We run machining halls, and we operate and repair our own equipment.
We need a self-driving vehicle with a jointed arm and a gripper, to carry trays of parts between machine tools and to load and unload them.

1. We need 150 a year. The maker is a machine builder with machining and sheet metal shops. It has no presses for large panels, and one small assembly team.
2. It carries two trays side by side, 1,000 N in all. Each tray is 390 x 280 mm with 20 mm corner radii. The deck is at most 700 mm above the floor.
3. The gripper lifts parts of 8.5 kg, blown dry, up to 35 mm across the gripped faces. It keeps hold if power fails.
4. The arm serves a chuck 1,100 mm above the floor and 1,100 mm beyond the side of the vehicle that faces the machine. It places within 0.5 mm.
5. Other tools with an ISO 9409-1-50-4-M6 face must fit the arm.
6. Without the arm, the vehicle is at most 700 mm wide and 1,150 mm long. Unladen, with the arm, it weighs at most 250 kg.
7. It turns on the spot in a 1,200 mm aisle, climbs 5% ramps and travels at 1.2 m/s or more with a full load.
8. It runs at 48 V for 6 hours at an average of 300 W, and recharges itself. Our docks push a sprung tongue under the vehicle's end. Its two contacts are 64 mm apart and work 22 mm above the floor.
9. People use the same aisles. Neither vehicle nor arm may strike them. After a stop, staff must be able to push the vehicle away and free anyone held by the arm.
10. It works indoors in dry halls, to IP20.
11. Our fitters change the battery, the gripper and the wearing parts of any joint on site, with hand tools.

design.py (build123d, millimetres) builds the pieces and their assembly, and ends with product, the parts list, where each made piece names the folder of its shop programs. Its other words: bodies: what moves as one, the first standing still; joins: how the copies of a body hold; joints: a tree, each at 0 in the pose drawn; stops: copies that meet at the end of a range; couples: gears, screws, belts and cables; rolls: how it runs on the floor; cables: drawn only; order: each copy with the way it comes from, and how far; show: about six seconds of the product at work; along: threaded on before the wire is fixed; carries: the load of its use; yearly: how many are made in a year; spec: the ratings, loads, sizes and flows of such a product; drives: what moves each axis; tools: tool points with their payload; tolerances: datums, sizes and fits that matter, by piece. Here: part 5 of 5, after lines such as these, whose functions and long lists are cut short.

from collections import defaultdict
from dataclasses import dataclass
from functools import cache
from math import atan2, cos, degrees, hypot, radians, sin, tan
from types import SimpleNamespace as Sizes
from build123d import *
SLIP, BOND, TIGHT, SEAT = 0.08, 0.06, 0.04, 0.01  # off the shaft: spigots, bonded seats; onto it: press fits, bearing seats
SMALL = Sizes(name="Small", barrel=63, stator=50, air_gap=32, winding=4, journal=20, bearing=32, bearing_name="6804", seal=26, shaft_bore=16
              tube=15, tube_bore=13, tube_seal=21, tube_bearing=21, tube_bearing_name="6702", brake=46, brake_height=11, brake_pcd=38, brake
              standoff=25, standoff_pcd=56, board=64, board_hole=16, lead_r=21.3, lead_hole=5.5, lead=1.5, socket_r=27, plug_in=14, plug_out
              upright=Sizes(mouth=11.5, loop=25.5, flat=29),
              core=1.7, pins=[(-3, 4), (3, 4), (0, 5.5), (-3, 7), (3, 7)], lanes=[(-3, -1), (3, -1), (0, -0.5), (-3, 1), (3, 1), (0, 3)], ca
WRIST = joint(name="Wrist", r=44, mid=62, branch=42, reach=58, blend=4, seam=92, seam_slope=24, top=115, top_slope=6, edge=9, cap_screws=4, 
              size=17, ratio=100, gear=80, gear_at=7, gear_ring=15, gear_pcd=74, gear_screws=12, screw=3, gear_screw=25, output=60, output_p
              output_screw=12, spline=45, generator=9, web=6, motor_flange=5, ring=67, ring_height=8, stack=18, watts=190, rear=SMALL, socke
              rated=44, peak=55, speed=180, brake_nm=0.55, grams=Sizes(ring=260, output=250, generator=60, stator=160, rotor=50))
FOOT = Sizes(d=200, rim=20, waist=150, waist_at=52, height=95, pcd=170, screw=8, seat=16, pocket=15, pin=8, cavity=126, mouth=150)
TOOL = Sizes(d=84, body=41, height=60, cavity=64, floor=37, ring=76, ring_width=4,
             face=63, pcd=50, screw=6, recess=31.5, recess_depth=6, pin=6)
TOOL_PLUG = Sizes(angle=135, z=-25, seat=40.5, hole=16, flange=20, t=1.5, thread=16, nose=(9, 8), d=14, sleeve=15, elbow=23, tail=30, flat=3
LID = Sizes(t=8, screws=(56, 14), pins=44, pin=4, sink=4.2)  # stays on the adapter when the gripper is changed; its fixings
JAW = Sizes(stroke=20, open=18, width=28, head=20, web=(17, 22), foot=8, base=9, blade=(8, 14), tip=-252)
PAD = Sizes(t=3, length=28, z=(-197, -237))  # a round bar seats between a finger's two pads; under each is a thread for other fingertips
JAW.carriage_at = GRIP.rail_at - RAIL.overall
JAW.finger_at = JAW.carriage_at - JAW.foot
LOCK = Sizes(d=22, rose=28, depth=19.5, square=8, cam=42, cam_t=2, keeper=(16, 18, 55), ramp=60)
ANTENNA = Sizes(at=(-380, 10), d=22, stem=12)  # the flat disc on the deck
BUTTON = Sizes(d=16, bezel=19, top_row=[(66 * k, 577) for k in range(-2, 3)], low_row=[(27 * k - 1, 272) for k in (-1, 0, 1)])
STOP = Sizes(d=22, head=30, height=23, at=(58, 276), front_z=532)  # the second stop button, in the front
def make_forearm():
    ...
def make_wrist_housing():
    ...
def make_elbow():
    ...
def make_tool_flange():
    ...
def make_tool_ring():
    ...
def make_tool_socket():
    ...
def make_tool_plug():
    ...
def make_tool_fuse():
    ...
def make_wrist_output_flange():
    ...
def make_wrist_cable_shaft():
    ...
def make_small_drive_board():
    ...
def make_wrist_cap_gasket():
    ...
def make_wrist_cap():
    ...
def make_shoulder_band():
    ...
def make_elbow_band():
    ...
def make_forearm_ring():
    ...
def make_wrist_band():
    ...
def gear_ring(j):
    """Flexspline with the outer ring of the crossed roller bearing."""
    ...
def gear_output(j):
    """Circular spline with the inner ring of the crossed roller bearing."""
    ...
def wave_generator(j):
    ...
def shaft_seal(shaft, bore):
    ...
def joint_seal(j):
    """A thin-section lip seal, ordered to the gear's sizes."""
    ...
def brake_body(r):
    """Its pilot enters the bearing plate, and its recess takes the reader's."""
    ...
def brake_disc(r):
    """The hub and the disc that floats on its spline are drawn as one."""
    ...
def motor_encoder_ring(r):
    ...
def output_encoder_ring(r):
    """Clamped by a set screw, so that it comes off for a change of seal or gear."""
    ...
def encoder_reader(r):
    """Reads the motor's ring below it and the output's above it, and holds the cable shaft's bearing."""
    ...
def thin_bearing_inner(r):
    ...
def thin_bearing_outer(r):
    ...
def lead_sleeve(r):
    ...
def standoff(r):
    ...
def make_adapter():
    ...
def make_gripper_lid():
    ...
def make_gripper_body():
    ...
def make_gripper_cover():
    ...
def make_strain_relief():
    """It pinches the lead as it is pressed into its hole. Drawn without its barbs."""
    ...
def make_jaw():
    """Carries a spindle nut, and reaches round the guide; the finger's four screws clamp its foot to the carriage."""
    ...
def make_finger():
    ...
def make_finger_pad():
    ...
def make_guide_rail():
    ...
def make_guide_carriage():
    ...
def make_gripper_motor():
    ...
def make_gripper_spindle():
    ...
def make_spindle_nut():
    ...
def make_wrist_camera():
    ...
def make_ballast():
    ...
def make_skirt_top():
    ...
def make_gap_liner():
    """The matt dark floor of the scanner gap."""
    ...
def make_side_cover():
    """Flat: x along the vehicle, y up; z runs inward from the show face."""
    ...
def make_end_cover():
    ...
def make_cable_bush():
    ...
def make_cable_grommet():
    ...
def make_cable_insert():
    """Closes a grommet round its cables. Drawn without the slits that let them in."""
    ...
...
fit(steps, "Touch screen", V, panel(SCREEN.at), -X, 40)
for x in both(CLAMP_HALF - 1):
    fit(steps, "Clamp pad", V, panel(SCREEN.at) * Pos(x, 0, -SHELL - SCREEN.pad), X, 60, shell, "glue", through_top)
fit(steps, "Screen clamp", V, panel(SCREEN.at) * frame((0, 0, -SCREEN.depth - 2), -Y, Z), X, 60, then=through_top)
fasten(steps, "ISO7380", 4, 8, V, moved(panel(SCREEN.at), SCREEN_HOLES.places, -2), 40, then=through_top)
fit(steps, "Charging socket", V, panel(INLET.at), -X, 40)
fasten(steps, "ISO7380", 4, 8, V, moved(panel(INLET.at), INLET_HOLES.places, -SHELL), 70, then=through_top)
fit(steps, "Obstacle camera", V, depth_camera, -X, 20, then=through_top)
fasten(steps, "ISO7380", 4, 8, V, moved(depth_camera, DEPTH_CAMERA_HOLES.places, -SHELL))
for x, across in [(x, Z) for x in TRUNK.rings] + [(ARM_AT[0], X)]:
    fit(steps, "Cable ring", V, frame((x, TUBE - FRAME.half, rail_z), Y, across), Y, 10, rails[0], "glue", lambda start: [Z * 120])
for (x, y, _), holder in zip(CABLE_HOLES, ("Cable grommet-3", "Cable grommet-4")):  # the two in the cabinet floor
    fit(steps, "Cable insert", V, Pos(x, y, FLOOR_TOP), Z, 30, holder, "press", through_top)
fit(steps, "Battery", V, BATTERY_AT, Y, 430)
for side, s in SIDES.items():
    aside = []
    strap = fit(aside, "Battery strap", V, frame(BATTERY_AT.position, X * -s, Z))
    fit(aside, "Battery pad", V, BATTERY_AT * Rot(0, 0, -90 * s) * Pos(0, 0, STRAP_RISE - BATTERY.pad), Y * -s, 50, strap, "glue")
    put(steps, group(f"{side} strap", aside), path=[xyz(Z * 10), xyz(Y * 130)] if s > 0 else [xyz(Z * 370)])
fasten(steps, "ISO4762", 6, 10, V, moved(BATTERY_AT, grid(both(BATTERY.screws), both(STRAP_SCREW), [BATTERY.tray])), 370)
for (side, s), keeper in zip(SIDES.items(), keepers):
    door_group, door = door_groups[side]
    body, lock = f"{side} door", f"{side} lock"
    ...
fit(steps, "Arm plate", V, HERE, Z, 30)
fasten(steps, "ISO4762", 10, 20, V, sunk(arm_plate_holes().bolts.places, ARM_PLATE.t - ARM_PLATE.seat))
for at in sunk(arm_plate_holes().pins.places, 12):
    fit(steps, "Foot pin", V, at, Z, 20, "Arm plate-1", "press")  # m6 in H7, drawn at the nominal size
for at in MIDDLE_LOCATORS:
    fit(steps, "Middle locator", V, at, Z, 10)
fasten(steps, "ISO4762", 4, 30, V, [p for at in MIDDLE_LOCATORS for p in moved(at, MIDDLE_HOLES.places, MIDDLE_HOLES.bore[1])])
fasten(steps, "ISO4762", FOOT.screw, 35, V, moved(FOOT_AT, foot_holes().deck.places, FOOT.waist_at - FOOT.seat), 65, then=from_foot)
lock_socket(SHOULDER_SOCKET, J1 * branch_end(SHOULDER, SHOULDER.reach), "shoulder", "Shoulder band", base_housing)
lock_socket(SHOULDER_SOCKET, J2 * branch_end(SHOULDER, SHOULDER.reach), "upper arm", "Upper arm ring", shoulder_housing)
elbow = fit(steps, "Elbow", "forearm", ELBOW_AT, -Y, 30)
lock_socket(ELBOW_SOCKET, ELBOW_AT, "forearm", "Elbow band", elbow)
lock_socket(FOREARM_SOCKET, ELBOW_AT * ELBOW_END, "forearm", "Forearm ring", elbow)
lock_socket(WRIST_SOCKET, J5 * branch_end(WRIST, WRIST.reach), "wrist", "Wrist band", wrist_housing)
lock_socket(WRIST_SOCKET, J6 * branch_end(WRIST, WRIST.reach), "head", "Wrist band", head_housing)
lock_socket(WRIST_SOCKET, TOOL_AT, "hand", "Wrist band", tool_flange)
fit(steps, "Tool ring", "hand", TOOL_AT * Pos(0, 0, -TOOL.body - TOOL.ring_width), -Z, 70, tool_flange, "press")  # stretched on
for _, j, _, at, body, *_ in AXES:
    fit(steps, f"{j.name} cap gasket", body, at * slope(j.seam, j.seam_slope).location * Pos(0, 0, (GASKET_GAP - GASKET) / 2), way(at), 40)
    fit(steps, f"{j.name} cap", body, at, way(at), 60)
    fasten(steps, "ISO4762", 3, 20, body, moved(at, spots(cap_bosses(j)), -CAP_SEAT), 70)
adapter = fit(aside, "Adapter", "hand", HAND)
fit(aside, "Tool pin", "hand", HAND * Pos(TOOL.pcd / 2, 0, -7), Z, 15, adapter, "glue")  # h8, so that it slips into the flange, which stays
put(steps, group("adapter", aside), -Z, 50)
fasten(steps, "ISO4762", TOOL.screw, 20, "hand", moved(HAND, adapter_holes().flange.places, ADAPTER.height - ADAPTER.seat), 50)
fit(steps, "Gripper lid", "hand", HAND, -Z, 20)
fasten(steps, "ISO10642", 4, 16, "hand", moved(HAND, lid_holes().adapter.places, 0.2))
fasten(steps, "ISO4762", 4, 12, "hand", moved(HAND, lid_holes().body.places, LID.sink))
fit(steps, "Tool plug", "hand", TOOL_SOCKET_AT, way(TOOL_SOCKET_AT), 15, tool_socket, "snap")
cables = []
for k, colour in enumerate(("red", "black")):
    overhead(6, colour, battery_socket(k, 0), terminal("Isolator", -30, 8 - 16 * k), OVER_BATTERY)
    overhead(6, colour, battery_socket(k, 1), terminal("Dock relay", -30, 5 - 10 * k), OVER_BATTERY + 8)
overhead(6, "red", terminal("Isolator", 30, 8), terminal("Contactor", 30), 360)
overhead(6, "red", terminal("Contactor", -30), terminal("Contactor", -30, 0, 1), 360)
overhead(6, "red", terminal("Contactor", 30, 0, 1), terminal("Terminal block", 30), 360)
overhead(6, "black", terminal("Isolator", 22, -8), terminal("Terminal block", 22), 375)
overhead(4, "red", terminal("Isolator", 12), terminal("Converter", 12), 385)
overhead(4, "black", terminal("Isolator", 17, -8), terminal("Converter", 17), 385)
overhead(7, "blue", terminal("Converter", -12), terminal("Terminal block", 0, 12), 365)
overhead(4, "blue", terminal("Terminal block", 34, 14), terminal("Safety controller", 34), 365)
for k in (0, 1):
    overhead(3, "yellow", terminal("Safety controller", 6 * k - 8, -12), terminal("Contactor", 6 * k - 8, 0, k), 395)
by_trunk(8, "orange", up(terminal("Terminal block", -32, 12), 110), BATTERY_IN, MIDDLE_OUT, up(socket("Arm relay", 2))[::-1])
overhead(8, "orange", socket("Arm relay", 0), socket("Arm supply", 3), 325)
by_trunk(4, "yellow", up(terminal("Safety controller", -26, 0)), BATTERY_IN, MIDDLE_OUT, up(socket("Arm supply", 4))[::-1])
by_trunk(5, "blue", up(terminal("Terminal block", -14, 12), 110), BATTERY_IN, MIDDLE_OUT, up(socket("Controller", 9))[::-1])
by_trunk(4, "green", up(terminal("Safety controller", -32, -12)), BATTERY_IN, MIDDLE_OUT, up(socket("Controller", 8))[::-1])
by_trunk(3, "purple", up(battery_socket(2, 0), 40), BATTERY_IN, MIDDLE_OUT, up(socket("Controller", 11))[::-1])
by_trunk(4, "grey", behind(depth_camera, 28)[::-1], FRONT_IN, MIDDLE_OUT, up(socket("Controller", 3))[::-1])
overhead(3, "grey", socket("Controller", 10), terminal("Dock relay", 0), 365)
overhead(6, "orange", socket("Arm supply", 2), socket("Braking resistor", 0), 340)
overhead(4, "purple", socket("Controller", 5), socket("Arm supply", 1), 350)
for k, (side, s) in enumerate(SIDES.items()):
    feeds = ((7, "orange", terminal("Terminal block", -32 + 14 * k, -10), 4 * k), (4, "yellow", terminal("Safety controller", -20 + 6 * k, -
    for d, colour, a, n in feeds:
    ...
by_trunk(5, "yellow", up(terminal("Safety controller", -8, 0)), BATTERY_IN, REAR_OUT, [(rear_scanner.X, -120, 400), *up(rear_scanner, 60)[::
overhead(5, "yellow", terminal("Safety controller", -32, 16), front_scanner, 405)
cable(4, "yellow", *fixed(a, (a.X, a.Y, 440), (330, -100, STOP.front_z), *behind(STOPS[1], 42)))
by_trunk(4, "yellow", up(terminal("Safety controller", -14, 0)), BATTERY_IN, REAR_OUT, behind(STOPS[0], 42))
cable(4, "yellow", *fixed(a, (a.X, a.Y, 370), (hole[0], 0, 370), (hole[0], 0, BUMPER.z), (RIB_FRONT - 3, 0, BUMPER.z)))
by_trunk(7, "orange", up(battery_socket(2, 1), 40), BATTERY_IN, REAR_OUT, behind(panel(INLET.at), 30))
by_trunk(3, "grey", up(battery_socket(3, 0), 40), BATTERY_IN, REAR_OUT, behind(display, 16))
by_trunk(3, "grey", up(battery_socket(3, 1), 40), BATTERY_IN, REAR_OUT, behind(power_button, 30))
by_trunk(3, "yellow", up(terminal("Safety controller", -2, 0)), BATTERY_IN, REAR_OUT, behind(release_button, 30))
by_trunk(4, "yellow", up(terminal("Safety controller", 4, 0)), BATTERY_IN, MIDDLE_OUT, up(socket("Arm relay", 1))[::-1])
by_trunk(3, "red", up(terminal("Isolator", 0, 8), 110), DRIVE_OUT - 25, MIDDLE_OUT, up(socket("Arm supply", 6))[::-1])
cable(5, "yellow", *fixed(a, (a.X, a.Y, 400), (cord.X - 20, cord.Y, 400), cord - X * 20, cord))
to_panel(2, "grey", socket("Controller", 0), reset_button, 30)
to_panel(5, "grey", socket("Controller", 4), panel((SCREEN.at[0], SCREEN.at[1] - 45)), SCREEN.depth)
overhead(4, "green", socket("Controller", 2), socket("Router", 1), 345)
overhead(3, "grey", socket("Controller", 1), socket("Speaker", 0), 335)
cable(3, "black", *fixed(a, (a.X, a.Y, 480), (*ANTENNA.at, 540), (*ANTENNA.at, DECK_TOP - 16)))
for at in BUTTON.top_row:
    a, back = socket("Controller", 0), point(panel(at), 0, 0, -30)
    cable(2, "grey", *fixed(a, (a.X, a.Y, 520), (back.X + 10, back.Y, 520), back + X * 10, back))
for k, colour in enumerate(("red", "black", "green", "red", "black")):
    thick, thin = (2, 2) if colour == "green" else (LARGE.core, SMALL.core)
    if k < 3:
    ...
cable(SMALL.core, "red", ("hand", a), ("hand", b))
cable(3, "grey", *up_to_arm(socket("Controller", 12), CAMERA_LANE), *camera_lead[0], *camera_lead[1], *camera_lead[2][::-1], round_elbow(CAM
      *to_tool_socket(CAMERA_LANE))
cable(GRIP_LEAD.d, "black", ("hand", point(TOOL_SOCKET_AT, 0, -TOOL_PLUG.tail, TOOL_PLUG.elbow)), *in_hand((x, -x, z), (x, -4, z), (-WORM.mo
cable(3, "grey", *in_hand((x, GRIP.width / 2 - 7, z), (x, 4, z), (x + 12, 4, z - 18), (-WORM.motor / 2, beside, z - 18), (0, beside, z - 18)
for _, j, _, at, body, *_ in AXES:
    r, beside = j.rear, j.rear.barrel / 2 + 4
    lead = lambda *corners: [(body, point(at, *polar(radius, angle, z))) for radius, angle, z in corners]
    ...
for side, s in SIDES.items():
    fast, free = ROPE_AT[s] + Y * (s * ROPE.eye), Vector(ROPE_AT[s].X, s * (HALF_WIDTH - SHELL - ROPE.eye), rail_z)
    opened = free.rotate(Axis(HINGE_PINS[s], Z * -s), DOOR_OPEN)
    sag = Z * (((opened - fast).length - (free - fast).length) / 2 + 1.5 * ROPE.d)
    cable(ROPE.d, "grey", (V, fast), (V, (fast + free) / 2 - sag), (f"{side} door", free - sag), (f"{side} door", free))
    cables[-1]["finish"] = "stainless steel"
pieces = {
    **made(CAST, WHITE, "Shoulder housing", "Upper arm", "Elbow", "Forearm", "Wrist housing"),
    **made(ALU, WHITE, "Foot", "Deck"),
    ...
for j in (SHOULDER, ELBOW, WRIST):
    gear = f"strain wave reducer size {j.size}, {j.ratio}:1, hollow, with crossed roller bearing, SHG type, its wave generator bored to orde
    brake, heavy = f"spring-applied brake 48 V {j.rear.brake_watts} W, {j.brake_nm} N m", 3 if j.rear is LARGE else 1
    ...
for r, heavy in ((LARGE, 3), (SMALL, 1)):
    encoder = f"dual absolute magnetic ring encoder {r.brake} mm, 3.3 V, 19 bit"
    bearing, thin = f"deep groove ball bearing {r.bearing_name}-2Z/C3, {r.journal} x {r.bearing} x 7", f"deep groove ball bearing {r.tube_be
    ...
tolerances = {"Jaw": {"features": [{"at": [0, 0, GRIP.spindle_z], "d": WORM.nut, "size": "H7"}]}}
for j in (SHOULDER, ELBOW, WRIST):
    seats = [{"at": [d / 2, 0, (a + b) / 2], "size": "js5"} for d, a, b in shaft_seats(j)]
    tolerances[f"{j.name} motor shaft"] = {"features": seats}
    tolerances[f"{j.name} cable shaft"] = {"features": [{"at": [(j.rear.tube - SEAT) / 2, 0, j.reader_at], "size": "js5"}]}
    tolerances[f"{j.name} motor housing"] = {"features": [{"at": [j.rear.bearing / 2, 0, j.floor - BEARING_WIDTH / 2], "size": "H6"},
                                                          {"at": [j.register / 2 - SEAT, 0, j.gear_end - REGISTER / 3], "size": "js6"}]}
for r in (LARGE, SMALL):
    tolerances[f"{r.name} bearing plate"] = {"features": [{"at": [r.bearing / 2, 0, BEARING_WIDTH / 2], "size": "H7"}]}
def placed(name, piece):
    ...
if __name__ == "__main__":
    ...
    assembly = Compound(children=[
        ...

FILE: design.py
        *placed("Small lead sleeve", lead_sleeve(SMALL)),  # Small lead sleeve
        *placed("Small standoff", standoff(SMALL)),  # Small standoff
        *placed("Wrist brake", brake_body(WRIST.rear)),  # Wrist brake
        *placed("Wrist brake disc", brake_disc(WRIST.rear)),  # Wrist brake disc
        *placed("Small motor encoder ring", motor_encoder_ring(SMALL)),  # Small motor encoder ring
        *placed("Wrist output flange", make_wrist_output_flange()),  # Wrist output flange
        *placed("Wrist cable shaft", make_wrist_cable_shaft()),  # Wrist cable shaft
        *placed("Forearm", make_forearm()),  # Forearm
        *placed("Wrist gear flexspline", gear_ring(WRIST)),  # Wrist gear flexspline
        *placed("Wrist gear output", gear_output(WRIST)),  # Wrist gear output
        *placed("Wrist wave generator", wave_generator(WRIST)),  # Wrist wave generator
        *placed("Small cable shaft seal", shaft_seal(SMALL.tube, SMALL.tube_seal)),  # Small cable shaft seal
        *placed("Wrist seal", joint_seal(WRIST)),  # Wrist seal
        *placed("Small encoder reader", encoder_reader(SMALL)),  # Small encoder reader
        *placed("Small cable bearing outer ring", thin_bearing_outer(SMALL)),  # Small cable bearing outer ring
        *placed("Small cable bearing inner ring", thin_bearing_inner(SMALL)),  # Small cable bearing inner ring
        *placed("Small output encoder ring", output_encoder_ring(SMALL)),  # Small output encoder ring
        *placed("Small drive board", make_small_drive_board()),  # Small drive board
        *placed("Wrist cap gasket", make_wrist_cap_gasket()),  # Wrist cap gasket
        *placed("Wrist cap", make_wrist_cap()),  # Wrist cap
        *placed("Wrist housing", make_wrist_housing()),  # Wrist housing
        *placed("Jaw", make_jaw()),  # Jaw
        *placed("Spindle nut", make_spindle_nut()),  # Spindle nut
        *placed("Gripper motor", make_gripper_motor()),  # Gripper motor
        *placed("Gripper spindle", make_gripper_spindle()),  # Gripper spindle
        *placed("Gripper cover", make_gripper_cover()),  # Gripper cover
        *placed("Strain relief", make_strain_relief()),  # Strain relief
        *placed("Wrist camera", make_wrist_camera()),  # Wrist camera
        *placed("Gripper body", make_gripper_body()),  # Gripper body
        *placed("Lid pin", dowel(LID.pin, 10)),  # Lid pin
        *placed("Guide rail", make_guide_rail()),  # Guide rail
        *placed("Guide carriage", make_guide_carriage()),  # Guide carriage
        *placed("Finger", make_finger()),  # Finger
        *placed("Finger pad", make_finger_pad()),  # Finger pad
        *placed("Tool flange", make_tool_flange()),  # Tool flange
        *placed("Tool socket", make_tool_socket()),  # Tool socket
        *placed("Tool plug", make_tool_plug()),  # Tool plug
        *placed("Socket nut", panel_nut(TOOL_PLUG.hole, 19)),  # Socket nut
        *placed("Tool fuse", make_tool_fuse()),  # Tool fuse
        *placed("Deck", make_deck()),  # Deck
        *placed("Corner locator", make_corner_locator()),  # Corner locator
        *placed("Antenna", make_antenna()),  # Antenna
        *placed("Antenna nut", panel_nut(ANTENNA.stem, 15)),  # Antenna nut
        *placed("Cable bush", make_cable_bush()),  # Cable bush
        *placed("Ballast", make_ballast()),  # Ballast
        *placed("Charge insulator", make_charge_insulator()),  # Charge insulator
        *placed("Charging plate", make_charging_plate()),  # Charging plate
        *placed("Contact stud", make_contact_stud()),  # Contact stud
        *placed("Bumper", make_bumper()),  # Bumper
        *placed("Side cover", make_side_cover()),  # Side cover
        *placed("End cover", make_end_cover()),  # End cover
        *placed("Cable grommet", make_cable_grommet()),  # Cable grommet
        *placed("Skirt top", make_skirt_top()),  # Skirt top
        *placed("Gap liner", make_gap_liner()),  # Gap liner
        *placed("Laser scanner", make_laser_scanner()),  # Laser scanner
        *placed("Controller", floor_unit("Controller")),  # Controller
        *placed("Arm supply", floor_unit("Arm supply")),  # Arm supply
        *placed("Arm relay", floor_unit("Arm relay")),  # Arm relay
        *placed("Wheel drive", floor_unit("Wheel drive")),  # Wheel drive
        *placed("Router", floor_unit("Router")),  # Router
        *placed("Speaker", floor_unit("Speaker")),  # Speaker
        *placed("Braking resistor", floor_unit("Braking resistor")),  # Braking resistor
        *placed("Brake pendant", make_brake_pendant()),  # Brake pendant
        *placed("DIN rail", make_din_rail()),  # DIN rail
        *placed("Dock relay", switchgear("Dock relay")),  # Dock relay
        *placed("Isolator", switchgear("Isolator")),  # Isolator
        *placed("Contactor", switchgear("Contactor")),  # Contactor
        *placed("Converter", switchgear("Converter")),  # Converter
        *placed("Terminal block", switchgear("Terminal block")),  # Terminal block
        *placed("Safety controller", switchgear("Safety controller")),  # Safety controller
        *placed("Fan plate", make_fan_plate()),  # Fan plate
        *placed("Fan", make_fan()),  # Fan
        *placed("Control panel", make_control_panel()),  # Control panel
        *placed("Push button", make_push_button()),  # Push button
        *placed("Button nut", panel_nut(BUTTON.d, 19)),  # Button nut
        *placed("Emergency stop button", make_stop_button()),  # Emergency stop button
        *placed("Stop button nut", panel_nut(STOP.d, 26)),  # Stop button nut
        *placed("Battery display", make_battery_display()),  # Battery display
        *placed("Touch screen", make_touch_screen()),  # Touch screen
        *placed("Clamp pad", make_clamp_pad()),  # Clamp pad
        *placed("Screen clamp", make_screen_clamp()),  # Screen clamp
        *placed("Charging socket", make_charging_socket()),  # Charging socket
        *placed("Obstacle camera", make_obstacle_camera()),  # Obstacle camera
        *placed("Cable ring", make_cable_ring()),  # Cable ring
        *placed("Cable insert", make_cable_insert()),  # Cable insert
        *placed("Battery", make_battery()),  # Battery
        *placed("Battery strap", make_battery_strap()),  # Battery strap
        *placed("Battery pad", make_battery_pad()),  # Battery pad
        *placed("Hinge pin", make_hinge_pin()),  # Hinge pin
        *placed("Lock housing", make_lock_housing()),  # Lock housing
        *placed("Lock barrel", make_lock_barrel()),  # Lock barrel
        *placed("Lock nut", panel_nut(LOCK.d, 27)),  # Lock nut
        *placed("Lock cam", make_lock_cam()),  # Lock cam
        *placed("Arm plate", make_arm_plate()),  # Arm plate
        *placed("Foot pin", dowel(FOOT.pin, 24)),  # Foot pin

        *placed("Middle locator", make_middle_locator()),  # Middle locator
        *placed("Shoulder band", make_shoulder_band()),  # Shoulder band
        *placed("Upper arm ring", make_shoulder_band()),  # Upper arm ring
        *placed("Elbow", make_elbow()),  # Elbow
        *placed("Elbow band", make_elbow_band()),  # Elbow band
        *placed("Forearm ring", make_forearm_ring()),  # Forearm ring
        *placed("Wrist band", make_wrist_band()),  # Wrist band
        *placed("Tool ring", make_tool_ring()),  # Tool ring
        *placed("Tool pin", dowel(TOOL.pin - SEAT, 12)),  # Tool pin
        *placed("Adapter", make_adapter()),  # Adapter
        *placed("Gripper lid", make_gripper_lid()),  # Gripper lid
        *placed("Cap screw M5x40 with nylon lock patch", screw("ISO4762", 5, 40)),  # Cap screw M5x40 with nylon lock patch
        *placed("Cap screw M6x16 with nylon lock patch", screw("ISO4762", 6, 16)),  # Cap screw M6x16 with nylon lock patch
        *placed("Cap screw M8x50 with nylon lock patch", screw("ISO4762", 8, 50)),  # Cap screw M8x50 with nylon lock patch
        *placed("Cap screw M3x20 with nylon lock patch", screw("ISO4762", 3, 20)),  # Cap screw M3x20 with nylon lock patch
        *placed("Cap screw M5x16 with nylon lock patch", screw("ISO4762", 5, 16)),  # Cap screw M5x16 with nylon lock patch
        *placed("Cap screw M3x10 with nylon lock patch", screw("ISO4762", 3, 10)),  # Cap screw M3x10 with nylon lock patch
        *placed("Cap screw M3x6 with nylon lock patch", screw("ISO4762", 3, 6)),  # Cap screw M3x6 with nylon lock patch
        *placed("Cap screw M4x35 with nylon lock patch", screw("ISO4762", 4, 35)),  # Cap screw M4x35 with nylon lock patch
        *placed("Cap screw M4x14 with nylon lock patch", screw("ISO4762", 4, 14)),  # Cap screw M4x14 with nylon lock patch
        *placed("Cap screw M3x16 with nylon lock patch", screw("ISO4762", 3, 16)),  # Cap screw M3x16 with nylon lock patch
        *placed("Cap screw M3x25 with nylon lock patch", screw("ISO4762", 3, 25)),  # Cap screw M3x25 with nylon lock patch
        *placed("Cap screw M3x12 with nylon lock patch", screw("ISO4762", 3, 12)),  # Cap screw M3x12 with nylon lock patch
        *placed("Button screw M3x6 with nylon lock patch", screw("ISO7380", 3, 6)),  # Button screw M3x6 with nylon lock patch
        *placed("Cap screw M3x8 with nylon lock patch", screw("ISO4762", 3, 8)),  # Cap screw M3x8 with nylon lock patch
        *placed("Countersunk screw M4x12 with nylon lock patch", screw("ISO10642", 4, 12)),  # Countersunk screw M4x12 with nylon lock patch
        *placed("Button screw M3x8 with nylon lock patch", screw("ISO7380", 3, 8)),  # Button screw M3x8 with nylon lock patch
        *placed("Cap screw M5x14 with nylon lock patch", screw("ISO4762", 5, 14)),  # Cap screw M5x14 with nylon lock patch
        *placed("Cap screw M5x35 with nylon lock patch", screw("ISO4762", 5, 35)),  # Cap screw M5x35 with nylon lock patch
        *placed("Countersunk screw M5x16 with nylon lock patch", screw("ISO10642", 5, 16)),  # Countersunk screw M5x16 with nylon lock patch
        *placed("Button screw M5x10 with nylon lock patch", screw("ISO7380", 5, 10)),  # Button screw M5x10 with nylon lock patch
        *placed("Button screw M5x8 with nylon lock patch", screw("ISO7380", 5, 8)),  # Button screw M5x8 with nylon lock patch
        *placed("Button screw M4x8 with nylon lock patch", screw("ISO7380", 4, 8)),  # Button screw M4x8 with nylon lock patch
        *placed("Cap screw M4x16 with nylon lock patch", screw("ISO4762", 4, 16)),  # Cap screw M4x16 with nylon lock patch
        *placed("Cap screw M10x20 with nylon lock patch", screw("ISO4762", 10, 20)),  # Cap screw M10x20 with nylon lock patch
        *placed("Cap screw M4x8 with nylon lock patch", screw("ISO4762", 4, 8)),  # Cap screw M4x8 with nylon lock patch
        *placed("Button screw M4x6 with nylon lock patch", screw("ISO7380", 4, 6)),  # Button screw M4x6 with nylon lock patch
        *placed("Button screw M4x16 with nylon lock patch", screw("ISO7380", 4, 16)),  # Button screw M4x16 with nylon lock patch
        *placed("Button screw M4x30 with nylon lock patch", screw("ISO7380", 4, 30)),  # Button screw M4x30 with nylon lock patch
        *placed("Cap screw M6x10 with nylon lock patch", screw("ISO4762", 6, 10)),  # Cap screw M6x10 with nylon lock patch
        *placed("Cap screw M4x30 with nylon lock patch", screw("ISO4762", 4, 30)),  # Cap screw M4x30 with nylon lock patch
        *placed("Cap screw M8x35 with nylon lock patch", screw("ISO4762", 8, 35)),  # Cap screw M8x35 with nylon lock patch
        *placed("Countersunk screw M6x16 with nylon lock patch", screw("ISO10642", 6, 16)),  # Countersunk screw M6x16 with nylon lock patch
        *placed("Countersunk screw M5x12 with nylon lock patch", screw("ISO10642", 5, 12)),  # Countersunk screw M5x12 with nylon lock patch
        *placed("Countersunk screw M4x10 with nylon lock patch", screw("ISO10642", 4, 10)),  # Countersunk screw M4x10 with nylon lock patch
        *placed("Cap screw M6x20 with nylon lock patch", screw("ISO4762", 6, 20)),  # Cap screw M6x20 with nylon lock patch
        *placed("Countersunk screw M4x16 with nylon lock patch", screw("ISO10642", 4, 16)),  # Countersunk screw M4x16 with nylon lock patch
        *placed("Cap screw M4x12 with nylon lock patch", screw("ISO4762", 4, 12)),  # Cap screw M4x12 with nylon lock patch
    ])

product = {
    "name": "Mobile manipulator: wheeled robot vehicle with six-axis collaborative arm and gripper",
    "yearly": 150,
    "pieces": pieces,
    "bodies": dict(members),
    "joins": joins,
    "joints": joints,
    "stops": stops,
    "couples": couples,
    "drives": drives,
    "cables": cables,
    "order": order,
    "rolls": {"along": [1, 0, 0], "wheels": [["right wheel", "Drive wheel-1"], ["left wheel", "Drive wheel-2"], *caster_wheels]},
    "tools": [{"on": pads[1], "at": xyz(point(HAND, JAW.open, JAW.blade[1] / 3, PAD.z[1])), "payload_kg": 8.5}],  # in the fingers; with the gripper, about the arm's 10 kg
    "carries": [{"on": ["Deck-1"], "newtons": 1000}],  # a full tray of parts
    "tolerances": tolerances,
    "show": [
        {"move": {"roll": 500}, "seconds": 1.2},
        {"move": {"base": -70, "shoulder": 35, "elbow": -15, "wrist 1": 20, "wrist 3": 90}, "seconds": 1.5},
        {"move": {"grip": -1200}, "seconds": 0.6},
        {"move": {"base": -30, "shoulder": 10, "elbow": -15, "wrist 1": -5, "wrist 2": 40, "wrist 3": 0}, "seconds": 1},
        {"move": {"base": 5, "shoulder": 18, "elbow": 9, "wrist 1": 27, "wrist 2": 0}, "seconds": 1.2},
        {"move": {"grip": 180}, "seconds": 0.6},
        {"move": {"base": 0, "shoulder": 0, "elbow": 0, "wrist 1": 0, "grip": 0}, "seconds": 1},
    ],
    "spec": {"grams": 220000, "size": [None, 630, None], "volts": 48, "watts": 300, "run_hours": 6, "ip": 20},
}
